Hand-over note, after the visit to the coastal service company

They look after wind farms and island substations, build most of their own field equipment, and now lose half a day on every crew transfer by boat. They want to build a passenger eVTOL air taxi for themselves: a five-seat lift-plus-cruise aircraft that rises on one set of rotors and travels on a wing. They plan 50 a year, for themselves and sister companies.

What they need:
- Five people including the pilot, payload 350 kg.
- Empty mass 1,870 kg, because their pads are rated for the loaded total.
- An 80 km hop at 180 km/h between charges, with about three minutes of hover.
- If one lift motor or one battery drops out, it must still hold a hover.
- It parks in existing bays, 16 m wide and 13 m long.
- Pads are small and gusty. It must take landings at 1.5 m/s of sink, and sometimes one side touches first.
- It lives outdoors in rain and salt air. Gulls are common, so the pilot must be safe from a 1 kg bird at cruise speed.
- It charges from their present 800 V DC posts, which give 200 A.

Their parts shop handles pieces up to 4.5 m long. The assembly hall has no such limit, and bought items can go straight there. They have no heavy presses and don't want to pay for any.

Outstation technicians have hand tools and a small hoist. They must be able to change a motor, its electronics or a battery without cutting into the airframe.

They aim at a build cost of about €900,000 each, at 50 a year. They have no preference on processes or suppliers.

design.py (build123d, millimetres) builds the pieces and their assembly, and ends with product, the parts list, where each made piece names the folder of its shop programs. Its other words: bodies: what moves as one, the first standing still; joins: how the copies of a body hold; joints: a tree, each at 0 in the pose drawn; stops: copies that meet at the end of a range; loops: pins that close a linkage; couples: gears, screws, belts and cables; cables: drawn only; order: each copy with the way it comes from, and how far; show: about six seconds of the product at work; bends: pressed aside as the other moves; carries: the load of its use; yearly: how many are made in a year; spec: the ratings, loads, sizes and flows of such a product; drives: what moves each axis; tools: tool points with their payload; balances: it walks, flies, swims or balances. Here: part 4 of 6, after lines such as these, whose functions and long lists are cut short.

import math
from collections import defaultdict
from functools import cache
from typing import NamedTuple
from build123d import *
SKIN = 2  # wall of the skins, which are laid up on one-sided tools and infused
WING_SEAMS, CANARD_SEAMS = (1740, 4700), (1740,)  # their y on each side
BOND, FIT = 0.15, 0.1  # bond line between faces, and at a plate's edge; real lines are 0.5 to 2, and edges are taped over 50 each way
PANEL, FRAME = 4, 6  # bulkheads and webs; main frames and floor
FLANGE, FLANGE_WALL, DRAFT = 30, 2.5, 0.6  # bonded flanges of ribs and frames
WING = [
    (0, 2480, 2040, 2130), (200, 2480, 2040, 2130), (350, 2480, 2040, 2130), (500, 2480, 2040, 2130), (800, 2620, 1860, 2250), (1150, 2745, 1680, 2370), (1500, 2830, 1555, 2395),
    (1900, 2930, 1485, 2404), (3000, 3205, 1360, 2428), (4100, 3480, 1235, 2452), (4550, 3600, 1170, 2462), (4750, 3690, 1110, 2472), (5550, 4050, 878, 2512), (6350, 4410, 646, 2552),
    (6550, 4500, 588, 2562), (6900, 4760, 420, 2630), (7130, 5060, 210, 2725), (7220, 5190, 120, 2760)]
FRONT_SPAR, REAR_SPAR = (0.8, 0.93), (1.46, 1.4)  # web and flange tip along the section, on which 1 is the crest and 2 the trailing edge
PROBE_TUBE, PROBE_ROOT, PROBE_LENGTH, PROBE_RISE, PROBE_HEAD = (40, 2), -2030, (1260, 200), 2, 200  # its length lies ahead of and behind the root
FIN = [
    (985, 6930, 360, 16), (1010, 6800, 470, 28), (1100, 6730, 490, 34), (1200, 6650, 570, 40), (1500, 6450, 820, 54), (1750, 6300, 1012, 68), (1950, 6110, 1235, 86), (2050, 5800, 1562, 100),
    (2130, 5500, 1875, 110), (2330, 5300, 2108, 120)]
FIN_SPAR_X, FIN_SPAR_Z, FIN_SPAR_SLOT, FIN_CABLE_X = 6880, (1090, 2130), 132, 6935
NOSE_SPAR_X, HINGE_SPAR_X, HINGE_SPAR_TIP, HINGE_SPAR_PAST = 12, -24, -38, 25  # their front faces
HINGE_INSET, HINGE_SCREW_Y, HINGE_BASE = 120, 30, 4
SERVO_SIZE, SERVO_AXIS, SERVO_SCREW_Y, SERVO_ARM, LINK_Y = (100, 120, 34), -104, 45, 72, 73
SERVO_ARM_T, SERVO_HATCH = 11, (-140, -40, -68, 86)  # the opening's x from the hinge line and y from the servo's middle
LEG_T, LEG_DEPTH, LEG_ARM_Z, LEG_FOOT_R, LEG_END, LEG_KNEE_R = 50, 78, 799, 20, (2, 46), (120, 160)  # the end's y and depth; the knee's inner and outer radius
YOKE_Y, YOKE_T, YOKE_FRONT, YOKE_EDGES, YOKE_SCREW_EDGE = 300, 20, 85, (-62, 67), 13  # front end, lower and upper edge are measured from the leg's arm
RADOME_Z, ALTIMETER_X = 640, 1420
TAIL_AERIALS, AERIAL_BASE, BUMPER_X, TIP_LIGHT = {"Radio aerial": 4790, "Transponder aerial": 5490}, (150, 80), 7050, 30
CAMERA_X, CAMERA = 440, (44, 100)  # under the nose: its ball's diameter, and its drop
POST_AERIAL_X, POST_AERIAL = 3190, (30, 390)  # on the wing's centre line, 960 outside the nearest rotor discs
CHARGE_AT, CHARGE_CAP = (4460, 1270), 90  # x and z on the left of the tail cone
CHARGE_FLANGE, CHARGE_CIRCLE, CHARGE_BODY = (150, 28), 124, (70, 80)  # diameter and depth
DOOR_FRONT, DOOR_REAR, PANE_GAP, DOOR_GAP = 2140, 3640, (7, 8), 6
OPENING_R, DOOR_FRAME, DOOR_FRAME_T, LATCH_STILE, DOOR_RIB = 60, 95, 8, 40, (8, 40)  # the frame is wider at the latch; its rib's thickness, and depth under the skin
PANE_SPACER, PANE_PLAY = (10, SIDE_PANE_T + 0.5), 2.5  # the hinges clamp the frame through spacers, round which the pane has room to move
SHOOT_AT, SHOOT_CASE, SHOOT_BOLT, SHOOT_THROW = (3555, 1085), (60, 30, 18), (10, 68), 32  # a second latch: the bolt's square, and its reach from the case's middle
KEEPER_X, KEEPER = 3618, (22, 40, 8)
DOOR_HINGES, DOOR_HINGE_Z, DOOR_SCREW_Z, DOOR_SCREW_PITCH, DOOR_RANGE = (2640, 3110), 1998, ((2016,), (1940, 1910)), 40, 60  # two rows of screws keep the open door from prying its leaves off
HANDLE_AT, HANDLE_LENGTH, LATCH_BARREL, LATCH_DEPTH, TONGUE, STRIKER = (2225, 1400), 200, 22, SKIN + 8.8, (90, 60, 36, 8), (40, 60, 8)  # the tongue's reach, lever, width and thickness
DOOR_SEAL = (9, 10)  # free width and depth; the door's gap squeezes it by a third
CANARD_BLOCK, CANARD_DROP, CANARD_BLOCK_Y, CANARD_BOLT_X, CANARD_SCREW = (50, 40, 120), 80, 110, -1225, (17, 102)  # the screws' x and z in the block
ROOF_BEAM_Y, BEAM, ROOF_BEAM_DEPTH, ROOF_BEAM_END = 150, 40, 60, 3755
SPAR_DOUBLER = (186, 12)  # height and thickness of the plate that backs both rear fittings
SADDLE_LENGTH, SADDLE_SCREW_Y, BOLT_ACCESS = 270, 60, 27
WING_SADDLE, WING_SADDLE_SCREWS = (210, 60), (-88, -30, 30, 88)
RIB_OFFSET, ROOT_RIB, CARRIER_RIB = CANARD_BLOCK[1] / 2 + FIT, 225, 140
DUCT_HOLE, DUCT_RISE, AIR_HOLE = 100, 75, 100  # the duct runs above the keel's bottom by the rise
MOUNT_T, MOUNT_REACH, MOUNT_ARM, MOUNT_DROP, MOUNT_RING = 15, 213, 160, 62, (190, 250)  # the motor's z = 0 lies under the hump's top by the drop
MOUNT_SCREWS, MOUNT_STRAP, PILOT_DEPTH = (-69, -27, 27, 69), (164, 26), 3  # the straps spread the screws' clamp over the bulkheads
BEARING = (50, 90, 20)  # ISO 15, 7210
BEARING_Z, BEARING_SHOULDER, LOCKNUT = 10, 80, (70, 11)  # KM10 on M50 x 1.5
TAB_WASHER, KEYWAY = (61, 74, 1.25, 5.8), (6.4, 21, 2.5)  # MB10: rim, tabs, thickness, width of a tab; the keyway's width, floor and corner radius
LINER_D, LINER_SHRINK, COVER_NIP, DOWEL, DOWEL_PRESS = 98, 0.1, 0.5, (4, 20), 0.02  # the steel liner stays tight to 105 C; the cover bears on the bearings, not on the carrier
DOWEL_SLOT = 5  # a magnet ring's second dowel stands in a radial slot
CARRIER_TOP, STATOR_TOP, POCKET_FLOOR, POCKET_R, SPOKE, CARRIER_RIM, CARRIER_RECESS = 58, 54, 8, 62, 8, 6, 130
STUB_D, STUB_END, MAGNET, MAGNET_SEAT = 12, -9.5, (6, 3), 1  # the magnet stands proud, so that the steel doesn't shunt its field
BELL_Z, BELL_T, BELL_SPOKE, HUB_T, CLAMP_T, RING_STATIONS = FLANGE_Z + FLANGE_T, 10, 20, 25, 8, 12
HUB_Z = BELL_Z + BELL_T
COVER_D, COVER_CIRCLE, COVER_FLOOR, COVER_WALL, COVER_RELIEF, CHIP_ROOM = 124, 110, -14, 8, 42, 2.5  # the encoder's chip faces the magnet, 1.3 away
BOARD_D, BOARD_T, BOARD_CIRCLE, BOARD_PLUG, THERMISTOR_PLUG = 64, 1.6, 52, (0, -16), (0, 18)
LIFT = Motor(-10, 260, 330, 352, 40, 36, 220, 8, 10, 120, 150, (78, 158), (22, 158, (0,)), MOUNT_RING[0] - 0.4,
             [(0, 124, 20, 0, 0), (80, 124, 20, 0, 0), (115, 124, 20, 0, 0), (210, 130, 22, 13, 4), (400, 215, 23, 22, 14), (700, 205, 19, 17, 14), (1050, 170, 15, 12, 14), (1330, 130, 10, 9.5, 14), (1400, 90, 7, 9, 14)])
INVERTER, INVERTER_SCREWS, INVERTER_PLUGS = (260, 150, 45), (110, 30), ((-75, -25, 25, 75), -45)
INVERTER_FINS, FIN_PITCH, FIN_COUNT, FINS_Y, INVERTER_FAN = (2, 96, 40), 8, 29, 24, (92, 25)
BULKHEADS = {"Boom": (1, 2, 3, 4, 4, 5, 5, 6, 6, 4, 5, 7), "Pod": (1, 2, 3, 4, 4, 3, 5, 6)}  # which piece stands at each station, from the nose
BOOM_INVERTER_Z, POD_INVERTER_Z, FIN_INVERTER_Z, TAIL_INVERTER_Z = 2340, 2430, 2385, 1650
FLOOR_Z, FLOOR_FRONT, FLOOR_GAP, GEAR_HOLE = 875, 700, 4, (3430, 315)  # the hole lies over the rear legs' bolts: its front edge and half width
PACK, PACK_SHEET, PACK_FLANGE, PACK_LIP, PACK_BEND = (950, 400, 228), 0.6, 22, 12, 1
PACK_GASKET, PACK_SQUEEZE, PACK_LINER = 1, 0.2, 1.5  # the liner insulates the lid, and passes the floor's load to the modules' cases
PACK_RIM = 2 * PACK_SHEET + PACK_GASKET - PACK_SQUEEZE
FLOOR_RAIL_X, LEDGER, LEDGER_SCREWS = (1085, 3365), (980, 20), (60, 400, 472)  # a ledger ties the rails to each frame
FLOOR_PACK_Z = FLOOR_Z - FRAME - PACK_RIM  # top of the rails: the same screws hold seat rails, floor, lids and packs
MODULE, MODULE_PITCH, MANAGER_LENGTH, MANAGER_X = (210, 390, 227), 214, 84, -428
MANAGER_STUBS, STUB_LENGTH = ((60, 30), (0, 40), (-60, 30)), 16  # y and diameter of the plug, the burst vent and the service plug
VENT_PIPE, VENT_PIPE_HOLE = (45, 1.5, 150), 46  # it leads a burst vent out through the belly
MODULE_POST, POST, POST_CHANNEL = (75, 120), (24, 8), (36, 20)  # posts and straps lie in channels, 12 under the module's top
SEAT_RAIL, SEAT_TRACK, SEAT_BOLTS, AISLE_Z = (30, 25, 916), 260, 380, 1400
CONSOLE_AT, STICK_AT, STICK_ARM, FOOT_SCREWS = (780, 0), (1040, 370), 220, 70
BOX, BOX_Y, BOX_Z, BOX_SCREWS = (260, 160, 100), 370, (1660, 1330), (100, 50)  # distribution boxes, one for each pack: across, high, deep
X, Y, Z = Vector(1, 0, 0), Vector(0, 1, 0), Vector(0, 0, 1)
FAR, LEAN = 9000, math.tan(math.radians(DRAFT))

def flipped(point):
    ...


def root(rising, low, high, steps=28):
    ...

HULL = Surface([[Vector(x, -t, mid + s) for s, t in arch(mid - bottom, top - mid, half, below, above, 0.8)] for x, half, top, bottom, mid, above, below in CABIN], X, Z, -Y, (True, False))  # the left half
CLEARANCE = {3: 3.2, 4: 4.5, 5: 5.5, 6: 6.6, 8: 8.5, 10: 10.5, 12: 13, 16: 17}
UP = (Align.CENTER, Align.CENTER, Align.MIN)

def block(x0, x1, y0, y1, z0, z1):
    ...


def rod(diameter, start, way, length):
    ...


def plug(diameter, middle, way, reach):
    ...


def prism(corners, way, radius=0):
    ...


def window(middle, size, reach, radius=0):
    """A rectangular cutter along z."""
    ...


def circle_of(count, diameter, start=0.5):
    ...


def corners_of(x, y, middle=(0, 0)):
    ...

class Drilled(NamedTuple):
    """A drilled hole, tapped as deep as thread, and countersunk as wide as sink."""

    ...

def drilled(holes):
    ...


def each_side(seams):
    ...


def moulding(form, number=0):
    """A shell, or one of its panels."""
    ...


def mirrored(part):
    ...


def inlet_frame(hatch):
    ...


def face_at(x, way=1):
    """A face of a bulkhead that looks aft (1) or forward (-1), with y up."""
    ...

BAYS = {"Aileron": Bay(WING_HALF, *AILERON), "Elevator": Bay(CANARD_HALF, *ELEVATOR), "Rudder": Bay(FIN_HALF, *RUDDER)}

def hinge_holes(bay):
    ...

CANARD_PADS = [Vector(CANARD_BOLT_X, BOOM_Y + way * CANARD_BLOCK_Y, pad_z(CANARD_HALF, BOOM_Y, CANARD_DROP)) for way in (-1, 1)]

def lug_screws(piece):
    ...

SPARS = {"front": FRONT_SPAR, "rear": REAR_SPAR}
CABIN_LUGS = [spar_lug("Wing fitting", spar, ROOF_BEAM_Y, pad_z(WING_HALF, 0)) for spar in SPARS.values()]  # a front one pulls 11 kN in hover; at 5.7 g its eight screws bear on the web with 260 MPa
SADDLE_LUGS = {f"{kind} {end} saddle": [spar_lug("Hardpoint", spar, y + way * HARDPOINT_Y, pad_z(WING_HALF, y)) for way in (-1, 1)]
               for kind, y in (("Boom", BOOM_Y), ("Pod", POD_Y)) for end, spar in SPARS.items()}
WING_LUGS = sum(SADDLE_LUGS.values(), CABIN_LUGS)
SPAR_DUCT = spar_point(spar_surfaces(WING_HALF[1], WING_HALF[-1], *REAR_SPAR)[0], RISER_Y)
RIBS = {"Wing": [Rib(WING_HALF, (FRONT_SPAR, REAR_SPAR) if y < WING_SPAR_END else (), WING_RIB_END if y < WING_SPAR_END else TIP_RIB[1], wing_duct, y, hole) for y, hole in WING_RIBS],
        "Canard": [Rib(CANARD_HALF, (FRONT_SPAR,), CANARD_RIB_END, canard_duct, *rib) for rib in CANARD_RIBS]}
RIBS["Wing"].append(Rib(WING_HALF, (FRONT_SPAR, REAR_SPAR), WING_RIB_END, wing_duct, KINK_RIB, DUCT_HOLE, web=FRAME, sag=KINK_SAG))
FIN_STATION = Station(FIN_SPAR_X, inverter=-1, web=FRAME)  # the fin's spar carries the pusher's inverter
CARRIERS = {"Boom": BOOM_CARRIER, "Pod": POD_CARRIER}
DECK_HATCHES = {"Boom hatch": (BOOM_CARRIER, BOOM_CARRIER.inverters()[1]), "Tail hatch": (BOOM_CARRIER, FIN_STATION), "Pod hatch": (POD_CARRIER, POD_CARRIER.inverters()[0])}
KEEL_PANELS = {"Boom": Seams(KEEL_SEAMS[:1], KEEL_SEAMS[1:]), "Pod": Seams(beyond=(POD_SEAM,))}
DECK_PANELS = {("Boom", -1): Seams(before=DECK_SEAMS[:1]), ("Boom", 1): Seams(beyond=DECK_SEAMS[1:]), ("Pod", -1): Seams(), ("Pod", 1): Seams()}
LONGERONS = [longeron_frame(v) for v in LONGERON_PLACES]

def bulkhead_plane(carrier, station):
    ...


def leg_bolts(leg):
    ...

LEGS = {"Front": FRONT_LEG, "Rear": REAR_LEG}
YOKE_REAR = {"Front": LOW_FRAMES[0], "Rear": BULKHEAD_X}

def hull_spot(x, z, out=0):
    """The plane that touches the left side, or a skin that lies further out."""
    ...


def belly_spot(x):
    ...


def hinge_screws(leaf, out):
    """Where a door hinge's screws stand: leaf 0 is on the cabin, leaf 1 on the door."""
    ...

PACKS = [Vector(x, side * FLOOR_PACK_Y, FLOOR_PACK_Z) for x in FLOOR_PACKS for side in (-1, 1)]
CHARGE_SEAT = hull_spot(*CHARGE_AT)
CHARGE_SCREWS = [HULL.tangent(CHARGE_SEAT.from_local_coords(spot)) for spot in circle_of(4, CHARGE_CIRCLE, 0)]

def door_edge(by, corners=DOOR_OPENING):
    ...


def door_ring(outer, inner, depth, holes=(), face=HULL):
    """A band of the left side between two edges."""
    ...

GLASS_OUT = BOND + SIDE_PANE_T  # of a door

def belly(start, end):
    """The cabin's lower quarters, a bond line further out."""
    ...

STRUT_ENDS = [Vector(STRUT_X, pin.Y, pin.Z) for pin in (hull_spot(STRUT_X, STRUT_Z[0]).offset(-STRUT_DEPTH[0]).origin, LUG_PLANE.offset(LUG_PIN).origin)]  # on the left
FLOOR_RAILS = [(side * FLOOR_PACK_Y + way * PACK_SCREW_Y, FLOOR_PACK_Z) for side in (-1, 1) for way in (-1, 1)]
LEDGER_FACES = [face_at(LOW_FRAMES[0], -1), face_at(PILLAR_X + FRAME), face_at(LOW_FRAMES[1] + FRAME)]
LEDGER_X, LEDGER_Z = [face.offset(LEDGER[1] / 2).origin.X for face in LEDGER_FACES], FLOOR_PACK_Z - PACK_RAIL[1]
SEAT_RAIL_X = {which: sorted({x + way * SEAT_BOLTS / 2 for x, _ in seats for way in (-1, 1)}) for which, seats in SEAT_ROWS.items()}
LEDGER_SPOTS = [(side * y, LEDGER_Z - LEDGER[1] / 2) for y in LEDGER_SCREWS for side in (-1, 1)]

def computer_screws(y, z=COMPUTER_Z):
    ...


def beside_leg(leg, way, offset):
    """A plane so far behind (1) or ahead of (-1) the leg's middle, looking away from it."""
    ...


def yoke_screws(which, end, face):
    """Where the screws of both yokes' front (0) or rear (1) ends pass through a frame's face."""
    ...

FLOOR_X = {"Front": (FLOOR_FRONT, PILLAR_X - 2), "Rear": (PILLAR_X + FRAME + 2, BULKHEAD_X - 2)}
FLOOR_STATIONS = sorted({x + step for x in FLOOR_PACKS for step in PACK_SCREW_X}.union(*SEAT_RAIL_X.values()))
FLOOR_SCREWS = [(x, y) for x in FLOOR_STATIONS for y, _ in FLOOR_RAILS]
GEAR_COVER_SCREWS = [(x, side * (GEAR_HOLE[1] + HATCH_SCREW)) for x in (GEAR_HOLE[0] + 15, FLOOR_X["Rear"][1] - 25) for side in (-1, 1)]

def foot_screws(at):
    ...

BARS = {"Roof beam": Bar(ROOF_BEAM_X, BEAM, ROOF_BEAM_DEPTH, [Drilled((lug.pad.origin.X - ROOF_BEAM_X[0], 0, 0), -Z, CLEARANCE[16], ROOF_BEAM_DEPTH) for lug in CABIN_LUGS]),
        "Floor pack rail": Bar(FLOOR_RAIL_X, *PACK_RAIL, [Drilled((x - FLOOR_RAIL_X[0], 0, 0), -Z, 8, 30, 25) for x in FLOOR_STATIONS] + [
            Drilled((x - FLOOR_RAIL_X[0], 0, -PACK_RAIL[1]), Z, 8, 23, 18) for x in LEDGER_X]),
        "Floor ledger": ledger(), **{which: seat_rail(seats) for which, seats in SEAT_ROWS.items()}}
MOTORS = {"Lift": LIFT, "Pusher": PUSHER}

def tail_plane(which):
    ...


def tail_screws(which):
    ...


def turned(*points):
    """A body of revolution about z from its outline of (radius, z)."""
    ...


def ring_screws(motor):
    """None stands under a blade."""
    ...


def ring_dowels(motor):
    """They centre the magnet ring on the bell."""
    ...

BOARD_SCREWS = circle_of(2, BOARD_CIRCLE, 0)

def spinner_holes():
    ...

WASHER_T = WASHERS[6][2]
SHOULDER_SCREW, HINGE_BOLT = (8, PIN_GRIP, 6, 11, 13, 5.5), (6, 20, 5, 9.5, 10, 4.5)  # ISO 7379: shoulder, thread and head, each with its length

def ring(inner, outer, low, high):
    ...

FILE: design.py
@cache
def make_magnet_ring(kind):
    motor = MOTORS[kind]
    close, slotted = ring_dowels(motor)
    with BuildPart() as rotor:
        add(ring(motor.gap + 1, motor.outside, motor.foot + 6, BELL_Z))
        with Locations((0, 0, motor.foot)), PolarLocations(motor.gap / 2, motor.poles):
            Box(9, 3, STATOR_TOP - motor.foot, align=UP, mode=Mode.SUBTRACT)
        add(drilled([Drilled((*spot, BELL_Z), -Z, 4, 14) for spot in (*ring_screws(motor), close)]), mode=Mode.SUBTRACT)
        with BuildSketch(Plane.XY.offset(BELL_Z)), Locations(slotted):
            SlotOverall(DOWEL_SLOT, DOWEL[0])
        extrude(amount=-14, mode=Mode.SUBTRACT)
    return rotor.part


def cased(size, screws, plugs=()):
    """A unit's case on z = 0 with tapped M6 holes in its back. plugs: (place, way, diameter)."""
    with BuildPart() as case:
        Box(*size, align=UP)
        fillet(case.edges().filter_by(Axis.Z), 8)
        for at, way, d in plugs:
            add(rod(d, at, way, PLUG))
        add(drilled([Drilled((*spot, 0), Z, 6, 16) for spot in screws]), mode=Mode.SUBTRACT)
    return case.part


PLUG, INVERTER_FACE = 20, INVERTER[2]
INVERTER_PORTS = {name: Vector(x, INVERTER_PLUGS[1], INVERTER_FACE) for name, x in zip(("encoder", "phase", "supply", "bus"), INVERTER_PLUGS[0])}
BOX_PORTS = {"feeders": (-70, 25, 84), "tie": (30, 45, 36), "cross tie": (95, 45, 36), "bus": (-90, -50, 44), "charge": (20, -45, 30), "pack": (90, -45, 36)}  # x, y and diameter on its face


@cache
def make_inverter():
    with BuildPart() as inverter:
        add(cased((*INVERTER[:2], INVERTER_FACE), corners_of(*INVERTER_SCREWS), [(at, Z, 36 if abs(at.X) < 50 else 18) for at in INVERTER_PORTS.values()]))
        with Locations((0, FINS_Y, INVERTER_FACE)), GridLocations(FIN_PITCH, 0, FIN_COUNT, 1):
            Box(*INVERTER_FINS, align=UP)
        size, depth = INVERTER_FAN
        with BuildSketch(Plane.XY.offset(INVERTER_FACE + INVERTER_FINS[2])):
            with Locations((0, FINS_Y)), GridLocations(size + 20, 0, 2, 1):
                Rectangle(size, size)
                Circle(size / 2 - 3, mode=Mode.SUBTRACT)
                Circle(size / 5)
        extrude(amount=depth)
    return inverter.part


@cache
def make_distribution_box(side):
    return cased(BOX, corners_of(*BOX_SCREWS), [((side * x, y, BOX[2]), Z, d) for x, y, d in BOX_PORTS.values()])


@cache
def make_avionics(size):
    return cased(size, computer_screws(0, 0), [(Z * size[2], Z, 60)])


CHARGE_HOLES = [Drilled(CHARGE_SEAT.to_local_coords(spot.offset(-SKIN).origin), CHARGE_SEAT.to_local_coords(CHARGE_SEAT.origin - spot.z_dir), 5, 16) for spot in CHARGE_SCREWS]


@cache
def make_charge_inlet():
    """Its flange lies inside the skin on a gasket that follows it; its cap is flush with the outside."""
    inside = lambda depth: HULL.inset(depth).solid(CHARGE_AT[0] - 200, CHARGE_AT[0] + 200).moved(CHARGE_SEAT.location.inverse())
    cap = plug(CHARGE_CAP - 3, Vector(), CHARGE_SEAT.to_local_coords(CHARGE_SEAT.origin + Y), 60) & rod(CHARGE_FLANGE[0], Z * -12, Z, 20) & inside(FIT)
    with BuildPart() as inlet:
        add(rod(CHARGE_FLANGE[0], Z * -CHARGE_FLANGE[1], Z, 2 * CHARGE_FLANGE[1]))
        add(inside(SKIN + FIT / 2), mode=Mode.INTERSECT)
        add([cap, rod(CHARGE_BODY[0], Z * -CHARGE_BODY[1], Z, CHARGE_BODY[1] - CHARGE_FLANGE[1])])
        add(drilled(CHARGE_HOLES), mode=Mode.SUBTRACT)
    return inlet.part


def with_posts(length, stations):
    """A case whose posts stand in two channels along its top."""
    floor = MODULE[2] - POST_CHANNEL[1]
    with BuildPart() as case:
        Box(length, *MODULE[1:], align=UP)
        fillet(case.edges().filter_by(Axis.Z), 6)
        with Locations((0, 0, floor)), GridLocations(0, 2 * MODULE_POST[1], 1, 2):
            Box(length, *POST_CHANNEL, align=UP, mode=Mode.SUBTRACT)
        with Locations(*[(x, way * MODULE_POST[1], floor) for x in stations for way in (-1, 1)]):
            Box(POST[0], *POST, align=UP)
    return case.part


LIFTING_HOLES = [Drilled((0, 0, MODULE[2]), -Z, 8, 16)]  # for an eye bolt


@cache
def make_module():
    with BuildPart() as module:
        add(with_posts(MODULE[0], (-MODULE_POST[0], MODULE_POST[0])))
        with Locations((MODULE_POST[0], 0, MODULE[2] - POST_CHANNEL[1])):
            Box(POST_CHANNEL[0], 2 * MODULE_POST[1] - POST_CHANNEL[0], POST_CHANNEL[1], align=UP, mode=Mode.SUBTRACT)
        add(drilled(LIFTING_HOLES), mode=Mode.SUBTRACT)
    return module.part


@cache
def make_manager():
    with BuildPart() as manager:
        add(with_posts(MANAGER_LENGTH, (0,)))
        for y, d in MANAGER_STUBS:
            add(rod(d, (0, y, 0), -Z, STUB_LENGTH))
    return manager.part


VENT_THREAD = (MANAGER_STUBS[1][1], STUB_LENGTH - PACK_SHEET - FIT)


@cache
def make_vent_pipe():
    (outside, wall, length), (thread, socket) = VENT_PIPE, VENT_THREAD
    return turned((thread / 2, 0), (outside / 2, 0), (outside / 2, -length), (outside / 2 - wall, -length), (outside / 2 - wall, -socket), (thread / 2, -socket))


SEAT_FOOT = 6
SEAT_SCREWS = corners_of(SEAT_BOLTS / 2, SEAT_TRACK / 2)


@cache
def make_seat():
    with BuildPart() as seat:
        with BuildSketch(Plane.XZ) as side:
            Polygon((-160, 170), (170, 130), (390, 760), (310, 780), (120, 230), (-160, 270), align=None)
            fillet(side.vertices(), 30)
        extrude(amount=220, both=True)
        with BuildSketch(Plane.XZ) as rest:
            Polygon((320, 720), (370, 720), (430, 930), (340, 940), align=None)
            fillet(rest.vertices(), 20)
        extrude(amount=110, both=True)
        with GridLocations(0, SEAT_TRACK, 1, 2):
            Box(SEAT_BOLTS + 40, SEAT_RAIL[0], SEAT_FOOT, align=UP)
        with GridLocations(220, SEAT_TRACK, 2, 2):
            Box(50, 20, 190, align=UP)
        with Locations(*SEAT_SCREWS):
            Cylinder(CLEARANCE[8] / 2, 3 * SEAT_FOOT, mode=Mode.SUBTRACT)
    return seat.part


@cache
def make_console():
    with BuildPart() as console:
        add(cased((120, 160, 420), foot_screws((0, 0))))
        with Locations(Pos(50, 0, 470) * Rot(0, 70, 0)):
            Box(240, 480, 50)
        with Locations(Pos(70, 0, 280) * Rot(0, 90, 0)):
            Cylinder(14, 24)  # master switch under its guard
    return console.part


@cache
def make_stick():
    grip = turned((0, 260), (30, 260), (12, 300), (17, 340), (20, 400), (12, 415), (0, 415))
    with BuildPart() as stick:
        add(cased((100, 100, 260), foot_screws((0, 0))))
        add(block(0, STICK_ARM + 40, -40, 40, 200, 260))
        with Locations((STICK_ARM, 0)):
            add(grip)
    return stick.part


@cache
def make_servo_case():
    length, width, thick = SERVO_SIZE
    rear = HINGE_SPAR_X - SERVO_AXIS
    with BuildPart() as case:
        with Locations((rear - length / 2, 0)):
            Box(*SERVO_SIZE)
        fillet(case.edges().filter_by(Axis.Y), 4)
        add([rod(16.05, (0, width / 2, 0), -Y, 20), *drilled([Drilled((rear, way * SERVO_SCREW_Y, 0), -X, 5, 14) for way in (-1, 1)])], mode=Mode.SUBTRACT)
    return case.part


@cache
def make_servo_arm():
    with BuildPart() as arm:
        with BuildSketch(Plane.XZ.offset(-LINK_Y)):
            SlotCenterPoint((0, -SERVO_ARM / 2), (0, 0), 18)
            with Locations((0, -SERVO_ARM)):
                Circle(SHOULDER_SCREW[2] / 2, mode=Mode.SUBTRACT)
        extrude(amount=SERVO_ARM_T)
        add(rod(16, (0, LINK_Y - SERVO_ARM_T, 0), -Y, LINK_Y - SERVO_ARM_T - SERVO_SIZE[1] / 2 + 19.95))
    return arm.part


@cache
def make_pushrod():
    with BuildPart() as pushrod:
        add(rod(8, (0, 0, 0), X, -SERVO_AXIS))
        for x in (0, -SERVO_AXIS):
            add(plug(18, X * x, Y, 4.5))
            add(plug(SHOULDER_SCREW[0] + 0.2, X * x, Y, 5), mode=Mode.SUBTRACT)
    return pushrod.part


FORK_THREAD = Drilled((0, -6, 0), -Y, HINGE_BOLT[2], 8)


@cache
def make_hinge_half(moving):
    """A fork on the hinge spar, an eye on the flap. With its two bolts out the flap comes off, and bares the screws of hinges and servo."""
    back, way = (NOSE_SPAR_X, -1) if moving else (HINGE_SPAR_X + PANEL, 1)
    with BuildPart() as half:
        with Locations((back + way * HINGE_BASE / 2, 0)):
            Box(HINGE_BASE, 2 * HINGE_SCREW_Y + 16, 18)
        for y, width in [(0, 11.9)] if moving else [(-10, 8), (10, 8)]:
            add([plug(12, Y * y, Y, width / 2), block(min(back, 0), max(back, 0), y - width / 2, y + width / 2, -6, 6)])
        add([rod(HINGE_BOLT[0] + 0.05, FORK_THREAD.at, Y, HINGE_BOLT[1]), *FORK_THREAD.cutters()], mode=Mode.SUBTRACT)
        add(drilled([Drilled((back, side * HINGE_SCREW_Y, 0), X * way, CLEARANCE[4], HINGE_BASE) for side in (-1, 1)]), mode=Mode.SUBTRACT)
    return half.part


LEAF_T, KNUCKLE_R, KNUCKLE_OUT, STOP_LENGTH = 4, 7, 13, 22
LEAF_ARM = (12, 7)  # an arm's height over the first and the second row of screws
PANE_BED = HULL.height(hinge_screws(1, GLASS_OUT)[0], 0, 0) + 0.02  # the door frame's face, from the pane's outside
LEAF_LIFT = (0, PANE_BED + PANE_SPACER[1])  # the door's leaf stands clear of the pane
DOOR_AXIS = hull_spot(DOOR_HINGES[0], DOOR_HINGE_Z).offset(KNUCKLE_OUT)  # its y points up the skin

@cache
def make_door_hinge(leaf):
    """Leaf 0 carries the fork; leaf 1 the pin, and a lug that meets leaf 0 when the door is open."""
    seats = [[Plane(DOOR_AXIS.location.inverse() * hull_spot(DOOR_HINGES[0], z, out).offset(lift).location) for z in rows] for rows, out, lift in zip(DOOR_SCREW_Z, (0, GLASS_OUT), LEAF_LIFT)]
    rows, half = seats[leaf], DOOR_SCREW_PITCH / 2 + 10
    under, over = [seat.offset(1).origin for seat in rows], [seat.offset(height).origin for seat, height in zip(rows, LEAF_ARM)]
    with BuildPart() as hinge:
        with Locations(*rows):
            Box(2 * half, 24, LEAF_T, align=UP)
        for x, width in [(0, 19.9)] if leaf else [(-12.5, 5), (12.5, 5)]:
            add([plug(2 * KNUCKLE_R, X * x, X, width / 2), prism([Vector(x - width / 2, p.Y, p.Z) for p in (*under, *over[::-1], Z * 4, Z * -4)], X * width)])
        add(plug(8 if leaf else 8.05, Vector(), X, 15), mode=Mode.ADD if leaf else Mode.SUBTRACT)
        if leaf:
            tip = lambda turn: Vector(0, STOP_LENGTH, 0).rotate(Axis.X, turn)
            turn = DOOR_RANGE + root(lambda turn: seats[0][0].to_local_coords(tip(turn)).Z - LEAF_T - 0.05, -60, 0)
            add(prism([p - X * 8 for p in (Vector(0, 0, -5).rotate(Axis.X, turn), tip(turn), Vector(0, 0, 6).rotate(Axis.X, turn))], X * 16))
        with Locations(*rows), GridLocations(DOOR_SCREW_PITCH, 0, 2, 1):
            Cylinder(CLEARANCE[5] / 2, 3 * LEAF_T, mode=Mode.SUBTRACT)
    return hinge.part


STRUT_LENGTH = (STRUT_ENDS[1] - STRUT_ENDS[0]).length  # with the door shut


@cache
def make_gas_spring(moving):
    """The tube stands on the post's pin, at z = 0; the rod reaches up to the door's."""
    eye = Z * (STRUT_LENGTH * moving)
    with BuildPart() as half:
        add(plug(18, eye, X, 4.5))
        add(rod(8, Z * 40, Z, STRUT_LENGTH - 40) if moving else turned((0, 0), (4, 0), (4, 25), (9.5, 25), (9.5, STRUT_LENGTH - 45), (4.025, STRUT_LENGTH - 45), (4.025, 32), (0, 32)))
        add(plug(SHOULDER_SCREW[0] + 0.1, eye, X, 5), mode=Mode.SUBTRACT)
    return half.part


@cache
def make_door_seal(side):
    width, depth = DOOR_SEAL
    return moulding(door_ring(door_edge(DOOR_GAP - width), door_edge(DOOR_GAP - FIT), depth)) if side < 0 else mirrored(make_door_seal(-1))


LATCH_END = -GLASS_OUT - LATCH_DEPTH  # of the barrel, from the pane's outside


@cache
def make_latch_barrel():
    return turned((7.025, LATCH_END), (LATCH_BARREL / 2 + 0.15, LATCH_END), (LATCH_BARREL / 2 + 0.15, 0), (17, 0), (17, 7), (7.025, 7))


@cache
def make_latch_handle():
    with BuildPart() as handle:
        add(rod(14, (0, 0, LATCH_END - 0.1), Z, 24 - LATCH_END))
        add(rod(26, (0, 0, 7.05), Z, 17))
        with BuildSketch(Plane.XY.offset(16)):
            with Locations((HANDLE_LENGTH / 2 - 14, 0)):
                SlotOverall(HANDLE_LENGTH, 28)
        extrude(amount=10)
        with Locations((0, 0, LATCH_END - 0.1)):
            Box(10, 10, TONGUE[3], align=(Align.CENTER, Align.CENTER, Align.MAX))
        add(rod(6, (0, 0, LATCH_END - 0.1 - TONGUE[3]), Z, 14), mode=Mode.SUBTRACT)
    return handle.part


def bedded(depth, x, z, size):
    """The plane of a flat foot whose corners touch the hollow side of the left skin, or of the door's frame."""
    seat = HULL.inset(depth).tangent(Vector(x, 0, z))
    return seat.offset(min(HULL.inset(depth).height(seat, *corner) for corner in corners_of(size[0] / 2, size[1] / 2)))


SHOOT_SEAT, KEEPER_SEAT = bedded(DOOR_FRAME_T, *SHOOT_AT, SHOOT_CASE), bedded(SKIN, KEEPER_X, SHOOT_AT[1], KEEPER).offset(-KEEPER[2])
SHOOT_TOP = min(SHOOT_SEAT.to_local_coords(KEEPER_SEAT.from_local_coords(corner)).Z for corner in corners_of(KEEPER[0] / 2, SHOOT_BOLT[0] / 2))  # the bolt's face that bears on the keeper


@cache
def make_shoot_bolt(moving):
    (length, width, height), (size, reach) = SHOOT_CASE, SHOOT_BOLT
    tail = 4 - length / 2 + SHOOT_THROW
    with BuildPart() as half:
        if moving:
            add(block(tail, reach, -size / 2, size / 2, SHOOT_TOP - size, SHOOT_TOP))
            chamfer(half.edges().filter_by(Axis.Y).group_by(Axis.X)[-1].sort_by(Axis.Z)[-1], 4)
            add(block(tail, tail + 6, -2, 2, -height - 4, SHOOT_TOP - size))  # the cable's peg, which also ends the throw
        else:
            add(block(-length / 2, length / 2, -width / 2, width / 2, -height, 0))
            add(block(tail - SHOOT_THROW, length, -size / 2 - 0.05, size / 2 + 0.05, SHOOT_TOP - size - 0.05, SHOOT_TOP + 0.05), mode=Mode.SUBTRACT)
            add(block(tail - SHOOT_THROW, tail + 6, -2.2, 2.2, -height, SHOOT_TOP - size), mode=Mode.SUBTRACT)
    return half.part


@cache
def make_bolt_cap():
    """A snap-in plug for a panel as thick as the skin."""
    skirt, catch = BOLT_ACCESS / 2 - 0.35, -SKIN - 0.2
    with BuildPart() as cap:
        add(turned((0, 0), (skirt - 1, 0), (skirt - 1, -9), (skirt - 0.3, -9), (skirt + 0.9, catch), (skirt, catch), (skirt, 0), (skirt + 4, 0), (skirt + 3, 1), (0, 1)))
        with PolarLocations(skirt, 6):
            Box(6, 4, 10, align=(Align.CENTER, Align.CENTER, Align.MAX), mode=Mode.SUBTRACT)
    return cap.part


@cache
def make_tip_light():
    """A lens that closes the wing's tip, on z = 0."""
    chord = WING[-1][2]
    with BuildPart() as light:
        with BuildSketch():
            SlotOverall(chord + 4, 22)
        extrude(amount=TIP_LIGHT)
        fillet(light.edges().group_by(Axis.Z)[-1], 10)
    return light.part


@cache
def make_probe_head():
    bore = PROBE_TUBE[0] / 2 - PROBE_TUBE[1] - 0.05
    return turned((0, -40), (bore, -40), (bore, 0), (PROBE_TUBE[0] / 2, 0), (9, 60), (9, PROBE_HEAD - 10), (2, PROBE_HEAD), (0, PROBE_HEAD))


def belly_pad(x, size, height, radius):
    """A base with its lead's stub, on a gasket that follows the belly."""
    with BuildPart() as pad:
        add(window(Z * (height - 30), size, 30, radius))
        add(belly(x - 500, x + 500).moved(belly_spot(x).location.inverse()), mode=Mode.SUBTRACT)
        add(rod(12, (0, 0, 2), -Z, 12))
    return pad.part


@cache
def make_blade_aerial(which):
    with BuildPart() as aerial:
        add(belly_pad(TAIL_AERIALS[which], AERIAL_BASE, 5, 35))
        with BuildSketch(Plane.XZ):
            Polygon((-35, 5), (35, 5), (55, 130), (30, 130), align=None)
        extrude(amount=8, both=True)
    return aerial.part


@cache
def make_post_aerial():
    radius, height = POST_AERIAL[0] / 2, POST_AERIAL[1]
    return turned((0, -10), (6, -10), (6, 0), (2 * radius, 0), (2 * radius, 8), (radius, 30), (radius, height - 8), (radius / 2, height), (0, height))


@cache
def make_altimeter():
    return belly_pad(ALTIMETER_X, (130, 100), 28, 10)


@cache
def make_camera():
    (ball, drop), seat = CAMERA, belly_spot(CAMERA_X)
    down = seat.to_local_coords(seat.origin - Z)
    with BuildPart() as camera:
        add(belly_pad(CAMERA_X, (60, 40), 10, 15))
        add(rod(16, down * 6, down, drop - 6))
        with Locations(down * drop):
            Sphere(ball / 2)
    return camera.part


@cache
def make_bumper():
    with BuildPart() as bumper:
        with BuildSketch():
            SlotOverall(90, 24)
        extrude(amount=-60)
    return bumper.part


# ================================================================ where everything goes, and in which order
PLACES, BODIES, JOINS, GROUPS, JOINTS, DRIVES, LOOPS, STOPS, COUPLES = defaultdict(list), defaultdict(list, airframe=[]), [], [], [], [], [], [], []
SIDES, FACES = {-1: "Left", 1: "Right"}, {-1: "lower", 1: "upper"}


def xyz(point):
    return [round(value, 4) for value in Vector(point)]


def put(name, place=Location(), body="airframe", glue=(), press=(), snap=(), stake=(), weld=()):
    """Adds a copy, and gives its name."""
    PLACES[name].append(located(place))
    copy = f"{name}-{len(PLACES[name])}"
    BODIES[body].append(copy)
    JOINS.extend([copy, other, how] for how, others in (("glue", glue), ("press", press), ("snap", snap), ("stake", stake), ("weld", weld)) for other in others)
    return copy


def come(copies, way=None, travel=0):
    step = {"put": [copies] if isinstance(copies, str) else copies}
    return step | {"from": xyz(way), "travel": travel} if travel else step


def reach_in(copies, start, *waypoints):
    """A step whose way leads from start through the waypoints to the outside."""
    return come(copies) | {"path": [xyz(b - a) for a, b in zip((start, *waypoints), waypoints)]}


def aisle(x, side=1):
    """The way forward between the seats, and out through a front opening."""
    return [Vector(along, side * y, AISLE_Z) for along, y in ((x, 0), (1980, 0), (1980, 900))]


def group(name, steps):
    GROUPS.append({"group": name, "steps": steps})
    return "@" + name


class Laid:
    """The copies of a shell's panels, named from its low end. Each is bonded to the next by its joggles, from the inside."""

    def __init__(self, names, seams, inward, place=Location()):
        self.seams, self.copies = seams, {number: put(name, place) for number, name in enumerate(names, -len(seams.before))}
        self.all, self.main = list(self.copies.values()), self.copies[0]
        self.steps = [come(self.copies[number], inward, 800 * bool(number)) for number in sorted(self.copies, key=abs)]
        JOINS.extend([*pair, "glue"] for pair in zip(self.all, self.all[1:]))

    def at(self, station):
        return self.copies[self.seams.number(station)]

    def bond(self, other, start=-FAR, end=FAR):
        """Glues its panels to those of another shell, along the rim that they share between two stations."""
        marks = sorted({start, end, *(seam for shell in (self, other) for seam in sum(shell.seams, ()) if start < seam < end)})
        JOINS.extend([self.at((a + b) / 2), other.at((a + b) / 2), "glue"] for a, b in zip(marks, marks[1:]))


def spanwise(name):
    """The names of the panels of a skin or spar, from the left tip to the right."""
    numbers = range(1, len(CANARD_SEAMS if name.startswith("Canard") else WING_SEAMS) + 1)
    return [*(f"Left {name.lower()} {k}" for k in numbers[::-1]), name, *(f"Right {name.lower()} {k}" for k in numbers)]


def lengthwise(side, kind, name, seams):
    """The same for a keel or a deck, from its nose."""
    part = name.split()[-1]
    return [f"{SIDES[side]} {kind.lower()} {word}" for word in [f"nose {part}"] * len(seams.before) + [name] + [f"tail {part}"] * len(seams.beyond)]


def screws(name, face, spots, travel, body="airframe"):
    """Screws whose heads bear on a face, driven along its -z."""
    face = Plane(located(face))
    return come([put(name, face.location * Pos(*spot), body) for spot in spots], face.z_dir, travel)


def located(place):
    return place.location if isinstance(place, Plane) else place


def twin(place, mirror=True, axis="y", middle=0):
    """Where the same piece stands on the other side, if it is symmetric about a plane square to one of its axes."""
    plane = Plane(located(place))
    if not mirror:
        return plane
    ways = {name: flipped(getattr(plane, name + "_dir")) for name in "xyz"}
    origin, ways[axis] = flipped(plane.origin) + ways[axis] * (2 * middle), -ways[axis]
    return Plane(origin, x_dir=ways["x"], z_dir=ways["z"])


def hinge(name, on, at, axis, **more):
    JOINTS.append({"name": name, "type": "hinge", "on": on, "moves": name, "at": xyz(at), "axis": xyz(axis), **more})


def fit_hatch(name, hatch, shells, place, at=Location(), inlet=None):
    """Gives the steps that set the rivet nuts in the shell (or its left and right half), and those that screw the cover on. at moves a cover that serves in several places."""
    seats = [(place(head), place(seat)) for head, seat in hatch.seats()]
    out, cover = place(Plane(Vector(), z_dir=hatch.shell.out)).z_dir, put(name, place(at))
    if inlet:
        cover = group(f"{cover} with its inlet".lower(), [come(cover), come(put(inlet, place(inlet_frame(hatch)), glue=[cover]), -out, 120)])
    return [come(put("Rivet nut", seat, stake=[shells[-(seat.origin.Y > 0)]]), seat.z_dir, 15) for _, seat in seats], [
        come(cover, out, 120 if inlet else 60), *(screws("Button screw M4x12", head, [(0, 0)], 15) for head, _ in seats)]


def grommet(face, web):
    """In a duct hole; the face's z looks into the web."""
    return come(put("Grommet", face, glue=[web]), -Plane(located(face)).z_dir, 12)


def fit_flap(kind, side, skins, base=Location()):
    """Gives the steps for the hatch's nuts, the group of spars, hinges and servo that goes between the skins, and the steps that follow once these are closed."""
    bay, name, mirror = BAYS[kind], f"{SIDES[side]} {kind}".lower(), side < 0 and kind != "Rudder"
    place = lambda local, *symmetry: twin(base * bay.frame.location * located(local), mirror, *symmetry)
    aft, along, up = (place(Plane(Vector(), z_dir=way)).z_dir for way in (X, Y, Z))
    (arm_pin, horn_pin), servo = bay.pins(), Pos(SERVO_AXIS, bay.middle)
    piece = kind if kind == "Rudder" else name.capitalize()
    spar = put(f"{piece} hinge spar", place(Location()), glue=skins)
    case = put("Servo case", place(servo, "z"))
    arm = put("Servo arm", place(servo * Rot(0, -math.degrees(math.asin((arm_pin.X - SERVO_AXIS) / SERVO_ARM)), 0), "x"), f"{name} servo")
    flap = put(piece, place(Location()), name)
    through = lambda screw, x, way, ys, body: come([put(screw, place(Plane((x, y, 0), z_dir=X * way)), body) for y in ys], aft * way, 30)
    hinge_ys = [y for y, *_ in hinge_holes(bay)]
    anchors = lambda x, way, web, body: come([put("Anchor nut", place(Plane((x, y, 0), z_dir=X * way)), body, glue=[web]) for y in hinge_ys], aft * way, 30)
    nose = put(f"{kind} nose spar", place(face_at(NOSE_SPAR_X), "z", PANEL / 2), name, glue=[flap])
    knuckles = [place(Pos(0, y)) for y in bay.hinges]
    eyes = group(f"{name} nose", [come(nose), anchors(NOSE_SPAR_X + PANEL, 1, nose, name), come([put("Hinge eye", at, name) for at in knuckles], -aft, 30),
                                  through("Button screw M4x16", NOSE_SPAR_X - HINGE_BASE, -1, hinge_ys, name)])
    drive = group(f"{name} drive", [
        come(spar), anchors(HINGE_SPAR_X, -1, spar, "airframe"), come([case, arm], -aft, 30), through("Screw M5x16", HINGE_SPAR_X + PANEL, 1, [bay.middle + way * SERVO_SCREW_Y for way in (-1, 1)], "airframe"),
        come([put("Hinge fork", at) for at in knuckles], aft, 30), through("Button screw M4x16", HINGE_SPAR_X + PANEL + HINGE_BASE, 1, hinge_ys, "airframe"),
        come(eyes, aft, 30), come([put("Hinge bolt", at.location * Plane(FORK_THREAD.at, z_dir=Y).location) for at in knuckles], knuckles[0].y_dir, 35)])
    link = Plane(arm_pin + Y * (SHOULDER_SCREW[1] / 2), x_dir=horn_pin - arm_pin, z_dir=(horn_pin - arm_pin).cross(Y))
    pins = [put("Shoulder screw", place(Plane(at, z_dir=way)), body) for at, way, body in ((arm_pin, Y, f"{name} servo"), (horn_pin, bay.horn_place().y_dir, name))]
    seats = [(place(head), place(seat)) for head, seat in bay.horn_seats()]
    nuts, cover = fit_hatch(f"{piece} hatch", bay.hatch(), [skins[kind == "Rudder"]], lambda at: twin(base * located(at), mirror))
    after = [come(group(f"{name} shell", [come(flap), come([put("Anchor nut", seat, name, glue=[flap]) for _, seat in seats], -aft, 80)]), aft, 80), *cover,
             come(put("Horn", place(bay.horn_place().location * Rot(180, 0, 0), "x"), name, glue=[flap]), -up, 60), *(screws("Button screw M4x20", head, [(0, 0)], 25, name) for head, _ in seats),
             come(put("Pushrod", place(link), f"{name} rod"), -up, 60), come(pins, along, 30)]
    point, axis = lambda local: place(Pos(local)).origin, along * (-1 if mirror else 1)
    hinge(name, "airframe", point(Y * bay.hinges[0]), axis, range=[-bay.travel, bay.travel])
    hinge(f"{name} servo", "airframe", point(Vector(SERVO_AXIS, bay.middle + SERVO_SIZE[1] / 2 - 10)), axis)
    hinge(f"{name} rod", f"{name} servo", point(link.origin), axis)
    LOOPS.append({"between": [f"{name} rod", name], "at": xyz(point(horn_pin + Y * (SHOULDER_SCREW[1] / 2))), "axis": xyz(axis)})
    DRIVES.append({"joint": name, "by": [case, arm], "rated": 60, "peak": 100, "speed": 60})
    return nuts, drive, after


def fit_motor(kind, name, at, azimuth, hand=1):
    """Gives the steps that put a motor on its mount, and its rotor on the motor."""
    motor, turning, up = MOTORS[kind], at * Rot(0, 0, azimuth), Plane(at).z_dir
    level = lambda z, frame=at: frame * Pos(0, 0, z)
    carrier, shaft = put(f"{kind} carrier", at), put(f"{kind} shaft", turning, name)
    stator, magnets = put(f"{kind} stator", at, glue=[carrier]), put(f"{kind} magnet ring", turning, name)
    liner, disc = put("Bearing liner", at, press=[carrier]), put(f"{kind} bell", level(BELL_Z, turning), name)
    bearings = [[put("Bearing outer ring", level(z), press=[liner]), put("Bearing inner ring", level(z), name, press=[shaft])] for z in (BEARING_Z + BEARING[2], BEARING_Z)]
    dowels = [put("Dowel", level(HUB_Z - DOWEL[1], turning) * Pos(*spot), name, press=[disc]) for spot in ring_dowels(motor)]
    washer = BEARING_Z - TAB_WASHER[2]
    under, board = level(COVER_FLOOR) * Rot(180, 0, 0), level(COVER_FLOOR - BOARD_T) * Rot(180, 0, 0)
    bell = group(f"{name} bell", [come(magnets), come(disc, up, 20), come(dowels, up, 30), screws("Screw M4x20", level(HUB_Z, turning), ring_screws(motor), 30, name)])
    unit = group(f"{name} motor", [
        come(carrier), come(liner, -up, 100), come(stator, -up, 110), *[come(pair, -up, 100) for pair in bearings], come(shaft, up, 80),
        come(put("Encoder magnet", level(STUB_END + MAGNET_SEAT - MAGNET[1], turning), name, glue=[shaft]), -up, 40),
        come(put("Tab washer", level(washer, turning), name), -up, 60), come(put("Locknut", level(washer - LOCKNUT[1], turning), name), -up, 60),
        come(put("Bearing cover", at), -up, 60), screws("Screw M5x25", under, circle_of(4, COVER_CIRCLE, 0), 60),
        come(put("Encoder board", under), -up, 40), screws("Screw M3x6", board, BOARD_SCREWS, 40), come(bell, up, 160)])
    hub, top = circle_of(motor.screws, motor.hub_circle), level(HUB_Z + HUB_T, turning)
    rotor = put("Pusher" if kind == "Pusher" else "Anticlockwise rotor" if hand > 0 else "Clockwise rotor", level(HUB_Z + HUB_T / 2, turning), name)
    steps = [come(unit, up, 120), screws("Screw M10x35" if kind == "Lift" else "Screw M8x65", level(POCKET_FLOOR), circle_of(motor.screws, motor.circle), 170),
             come(rotor, up, 50), come(put("Clamp plate" if kind == "Lift" else "Spinner plate", top, name), up, 20),
             screws(f"Screw M{motor.screw}x55", level(CLAMP_T, top), hub, 70, name)]
    if kind == "Pusher":
        steps += [come(put("Spinner", level(HUB_Z, turning), name), up, 70)]
        steps += [screws("Button screw M4x12", level(HUB_Z, turning) * Plane(hole.at, z_dir=-hole.along).location, [(0, 0)], 20, name) for hole in spinner_holes()]
    hinge(name, "airframe", level(BEARING_Z + BEARING[2]).position, up * hand)
    DRIVES.append({"joint": name, "by": [stator, magnets], **(dict(rated=370, peak=555, speed=1500 * 6) if kind == "Lift" else dict(rated=190, peak=330, speed=2000 * 6))})
    return steps


def fit_inverter(x, thickness, way, z, base=Location()):
    front, back = (base * face_at(x + thickness * (face > 0), face).location * Pos(0, z) for face in (way, -way))
    return [come(put("Inverter", front), X * way, 20), screws("Screw M6x16", back, corners_of(*INVERTER_SCREWS), 25)]


def fit_spar(name, which, skins):
    """A wing spar with its caps, and with its fittings and hardpoints, which are bonded to its web and screwed through it."""
    spar = Laid(spanwise(name), each_side(WING_SEAMS), X if which == FRONT_SPAR else -X)
    steps = spar.steps + [come(put(f"{name} {face} cap", glue=spar.all + skin.all), Z * way, 800) for skin, (way, face) in zip(skins, FACES.items())]
    steps += [grommet(twin(Plane(SPAR_DUCT + X * FIT, z_dir=-X), side < 0), spar.main) for side in SIDES if which == REAR_SPAR]
    for lug, side in [(lug, side) for lug in WING_LUGS if lug.spar == which for side in SIDES]:
        pad = twin(lug.pad, side < 0)
        back = Plane(pad.location * face_at(lug.back, -1).location)
        steps += [come(put(lug.piece, pad, glue=[spar.at(pad.origin.Y)]), pad.x_dir, 40)]
        if lug is not CABIN_LUGS[1]:
            steps += [come(put(f"{lug.piece} plate", back), back.z_dir, 130)]
        elif side < 0:
            steps += [come(put("Spar doubler", Pos(0, ROOF_BEAM_Y) * back.location, glue=[spar.main]), back.z_dir, 130)]
        steps += [screws("Screw M10x35", back.offset(SPAR_DOUBLER[1] if lug is CABIN_LUGS[1] else PANEL), lug_screws(lug.piece), 130)]
    return group(name.lower(), steps)


def fit_canard_hardpoints(ribs):
    for side in SIDES:
        for pad in (twin(Pos(spot), side < 0) for spot in CANARD_PADS):
            pad = Plane(pad.origin, x_dir=X * side, z_dir=Z)
            back, spots = Plane(pad.location * Plane.XZ.location).offset(RIB_OFFSET + FLANGE_WALL), [(way * CANARD_SCREW[0], CANARD_SCREW[1]) for way in (-1, 1)]
            yield come(put("Canard hardpoint", pad, glue=[ribs[min(ribs, key=lambda y: abs(y - pad.origin.Y))]]), pad.y_dir, 40)
            yield screws("Washer M6", back, spots, 40)
            yield screws("Screw M6x20", back.offset(WASHER_T), spots, 60)


def fit_wing(name, kind):
    """Wing and canard: a ladder of spars and ribs is bonded between two skins."""
    lower, upper = skins = [Laid(spanwise(f"{name} {face} skin"), each_side(WING_SEAMS if name == "Wing" else CANARD_SEAMS), Z * -way) for way, face in FACES.items()]
    lower.bond(upper)
    spars = [fit_spar(f"{end.title()} spar", which, skins) for end, which in SPARS.items()] if name == "Wing" else [put("Canard spar", glue=lower.all + upper.all)]
    ribs = {side * rib.y: put(f"{SIDES[side]} {name.lower()} rib {k}", twin(rib.frame, side < 0), glue=[skin.at(side * rib.y) for skin in skins]) for k, rib in enumerate(RIBS[name], 1) for side in SIDES}
    ladder = [come(spars[0]), come(list(ribs.values()), X, 300), *([come(spars[1], X, 300)] if name == "Wing" else fit_canard_hardpoints(ribs))]
    ladder += [grommet(twin(Plane(rib.frame.origin, z_dir=-Y), side < 0), ribs[side * rib.y]) for rib in RIBS[name] if rib.hole == DUCT_HOLE for side in SIDES]
    flaps = [fit_flap(kind, side, [skin.at(side * BAYS[kind].frame.origin.Y) for skin in skins]) for side in SIDES]
    return skins, [*lower.steps, *[step for nuts, *_ in flaps for step in nuts], come(group(f"{name.lower()} ladder", ladder), Z, 400), *[come(drive, Z, 200) for _, drive, _ in flaps],
                   come(group(f"{name.lower()} upper panels", upper.steps), Z, 400), *[step for *_, after in flaps for step in after]]


def under_lug(name, lug, side, depth):
    """A bolt or its washer, from below through a roof beam or a saddle. Gives the copy, and its place."""
    head = twin(lug.pad, side < 0).origin - Z * depth
    return put(name, Plane(head, z_dir=-Z)), head


def fit_keel(kind, side, wing):
    carrier, base = CARRIERS[kind], Pos(0, side * CARRIERS[kind].y)
    keel = Laid(lengthwise(side, kind, "keel", KEEL_PANELS[kind]), KEEL_PANELS[kind], Z, base)
    decks = [Laid(lengthwise(side, kind, name, DECK_PANELS[kind, end]), DECK_PANELS[kind, end], -Z, base) for end, name in ((-1, "front deck"), (1, "rear deck"))]
    decks[0].bond(keel, end=carrier.split)
    decks[1].bond(keel, start=carrier.split)
    JOINS.extend([shell.main, skin.at(side * carrier.y), "glue"] for shell, skin in ((keel, wing[0]), (decks[0], wing[1]), (decks[1], wing[1])))
    JOINS.extend([shell.at(CANARD_BOLT_X), f"Canard {face} skin-1", "glue"] for shell, face in zip((keel, decks[0]), FACES.values()) if kind == "Boom")
    lids, covers = [list(deck.steps) for deck in decks], []
    for station in carrier.inverters():
        which, rear = "Tail hatch" if station is FIN_STATION else f"{kind} hatch", station.x > carrier.split
        shift = Pos(carrier.hatch_x(station) - carrier.hatch_x(DECK_HATCHES[which][1]), 0)
        nuts, cover = fit_hatch(which, carrier.hatch(station), [decks[rear].at(station.x)], lambda at: Plane(base * located(at)), shift, station is FIN_STATION and "Boom air inlet")
        lids[rear] += nuts
        covers += cover
    units = []
    cradles = {x: [come(put("Lift mount", base * carrier.motor(x, side) * Pos(0, 0, LIFT.foot - MOUNT_T)))] for x in carrier.motors}
    for k, (number, station) in enumerate(zip(BULKHEADS[kind], carrier.stations), 1):
        behind = lambda way: base * face_at(station.x + PANEL * (way < 0), -way).location
        bulkhead = put(f"{kind} bulkhead {number}", base * bulkhead_plane(carrier, station).location, glue=[keel.at(station.x)] + [decks[station.x > carrier.split].at(station.x)] * (not station.saddle))
        fitted = [grommet(base * bulkhead_plane(carrier, station).location * Pos(0, carrier.duct(station.x).Z), bulkhead)]
        fitted += fit_inverter(station.x, PANEL, station.inverter, carrier.inverter_z, base) if station.inverter else []
        if station.saddle:
            length, width = WING_SADDLE if station.piece in SADDLE_LUGS else (SADDLE_LENGTH, BEAM)
            saddle = Plane((station.x + PANEL / 2 + station.saddle * (width + PANEL) / 2, carrier.y - length / 2, station.top), x_dir=Y, z_dir=Z)
            fitted += [come(put(station.piece, twin(saddle, side < 0, "z", -BEAM / 2), glue=[bulkhead]), Z, 200), screws("Screw M10x35", behind(station.saddle), station.saddle_screws(), 45)]
        unit = group(f"{SIDES[side]} {kind} station {k}".lower(), [come(bulkhead), *fitted])
        if station.mount:
            x = min(cradles, key=lambda x: abs(x - station.x))
            strap = Plane(base * carrier.motor(x, side) * face_at(-station.mount * (MOUNT_REACH + PANEL), -station.mount).location * Pos(0, LIFT.foot - MOUNT_T / 2))
            cradles[x] += [come(unit, strap.z_dir, 50), come(put("Mount strap", strap, glue=[bulkhead]), strap.z_dir, 20), screws("Screw M8x25", strap.offset(PANEL), [(y, 0) for y in MOUNT_SCREWS], 30)]
        else:
            units += [unit]
    units += [group(f"{SIDES[side]} {kind} cradle {k}".lower(), cradle) for k, cradle in enumerate(cradles.values(), 1)]
    if kind == "Boom":  # its bulkheads stand in a jig and take the longerons, and all go into the keel together
        longerons = [come(put("Boom longeron", base * at.location, glue=keel.all), -at.x_dir, 100) for at in LONGERONS]
        units = [group(f"{SIDES[side].lower()} boom ladder", [come(units), *longerons])]
    steps = keel.steps + [come(unit, Z, 500) for unit in units]
    if kind == "Boom":
        tail = [shell.at(FIN_SPAR_X) for shell in (keel, decks[1])]
        halves = [put("Left fin half", base, glue=tail[:1]), put("Right fin half", base, glue=tail[:1])]
        JOINS.append([*halves, "glue"])
        nuts, drive, after = fit_flap("Rudder", side, halves, base)
        spar = put("Fin spar", base * face_at(FIN_SPAR_X).location, glue=tail + halves)
        spar = group(f"{SIDES[side].lower()} fin spar", [come(spar), grommet(base * face_at(FIN_SPAR_X).location * Pos(0, carrier.duct(FIN_SPAR_X).Z), spar), *fit_inverter(FIN_SPAR_X, FRAME, -1, FIN_INVERTER_Z, base)])
        steps += [come(put("Boom pusher mount", base * tail_plane("Boom").location, glue=tail), Z, 200),
                  come(spar, Z, 1400), come(halves[0], -Y, 300), come(drive, Y, 200),
                  come(group(f"{SIDES[side].lower()} fin side", [come(halves[1]), *nuts]), Y, 300), *after,
                  come(put("Fin bumper", base * Pos(BUMPER_X, 0, FIN[0][0] - FIT), glue=halves), -Z, 20)]
        covers += [screws("Button screw M5x16", base * seat.location, [(0, 0)], 20) for seat in tail_screws(kind)]
    closing = [come(group(f"{SIDES[side]} {kind} deck {k}".lower(), lid), Z, 350) for k, lid in enumerate(lids, 1)] + covers
    return group(f"{SIDES[side]} {kind}".lower(), steps), decks, closing


def fit_pack(number, at):
    """Four modules and their manager in a welded and sealed fire box, hung between two rails. A flight warms the cells by about 15 K, so they have no cooling."""
    at, floor, top = Pos(at), -PACK[2] + PACK_SHEET + FIT, PACK_RIM - PACK_SHEET
    box, lid = put("Pack box", at), put("Pack lid", at * Pos(0, 0, top))
    ends = [put("Pack end", at * Rot(0, 0, turn) * Pos(PACK[0] / 2, 0), weld=[box]) for turn in (0, 180)]  # TIG
    cells = [put("Pack manager", at * Pos(MANAGER_X, 0, floor), glue=[box])] + [put("Battery module", at * Pos(x, 0, floor), glue=[box]) for x in MODULE_X]
    lined = group(f"pack lid {number}", [come(lid), come(put("Pack liner", at * Pos(0, 0, top - FIT - PACK_LINER), glue=[lid]), -Z, 20)])
    return [come(group(f"pack {number}", [come(box), come(ends, Z, 250), come(cells, Z, 250)]), Z, 260), come(put("Pack gasket", at * Pos(0, 0, PACK_SHEET)), Z, 20), come(lined, Z, 20)]

def fit_bars(name, spots, glue):
    (start, end), *_ = BARS[name]
    return come([put(name, Pos(start, y, z), glue=glue) for y, z in spots], -X, 20 + end - start)


def across(name, x, z):
    """A bar that lies across the cabin."""
    return put(name, Plane((x, BARS[name].ends[0], z), x_dir=Y, z_dir=Z))


def fit_floor(frames):
    """Each seat is screwed to two seat rails, these to the pack rails, these to the ledgers, and these to the frames."""
    steps = [fit_bars("Floor pack rail", FLOOR_RAILS, frames)]
    for face, x in zip(LEDGER_FACES, LEDGER_X):
        steps += [come(across("Floor ledger", x, LEDGER_Z), face.z_dir, 30), screws("Screw M8x25", face.offset(-FRAME).location * Rot(0, 180, 0), LEDGER_SPOTS, 30),
                  screws("Screw M8x35", Pos(x, 0, LEDGER_Z - LEDGER[1]) * Rot(180, 0, 0), [(0, y) for y, _ in FLOOR_RAILS], 40)]
    steps += fit_yokes("Front") + [step for number, at in enumerate(PACKS, 1) for step in fit_pack(number, at)]
    railed, top = sum(SEAT_RAIL_X.values(), []), FLOOR_Z + SEAT_RAIL[1]
    return steps + [screws("Washer M10", Pos(FLOOR_STATIONS[-1], 0, FLOOR_PACK_Z), [(0, y) for y, _ in FLOOR_RAILS], 20),  # behind the packs they stand for their rims
                    come([put(f"{which} floor", Pos(0, 0, FLOOR_Z - FRAME)) for which in FLOOR_X], Z, 1400),
                    screws("Button screw M8x25", Pos(0, 0, FLOOR_Z), [(x, y) for x, y in FLOOR_SCREWS if x not in railed], 30),
                    come([put("Long rivet nut", Pos(*spot, FLOOR_Z), stake=["Rear floor-1"]) for spot in GEAR_COVER_SCREWS], Z, 20),
                    come([across(which, x, top) for which, stations in SEAT_RAIL_X.items() for x in stations], Z, 20),
                    screws("Screw M8x55", Pos(0, 0, top), [(x, y) for x, y in FLOOR_SCREWS if x in railed], 60)]


def fit_yokes(which):
    """They are screwed to the frame behind them."""
    face = face_at(YOKE_REAR[which] + FRAME)
    return [come([put(f"{which} yoke", Plane.XZ.offset(side * YOKE_Y - YOKE_T / 2)) for side in SIDES], -X, 40), screws("Screw M10x35", face, yoke_screws(which, 1, face), 40)]


def fit_gear_frame(which):
    """It is screwed to the yokes' front ends; the splice plates wait between them for the legs."""
    leg, face = LEGS[which], beside_leg(LEGS[which], -1, YOKE_FRONT + FRAME)
    plates = [put("Gear plate", beside_leg(leg, way, LEG_T / 2).location * Pos(0, leg_bolts(leg)[0].Y)) for way in (-1, 1)]
    return [come(f"{which} gear frame-1", face.z_dir, 20), screws("Screw M10x35", face, yoke_screws(which, 0, face), 40), come(plates, face.y_dir, 150)]
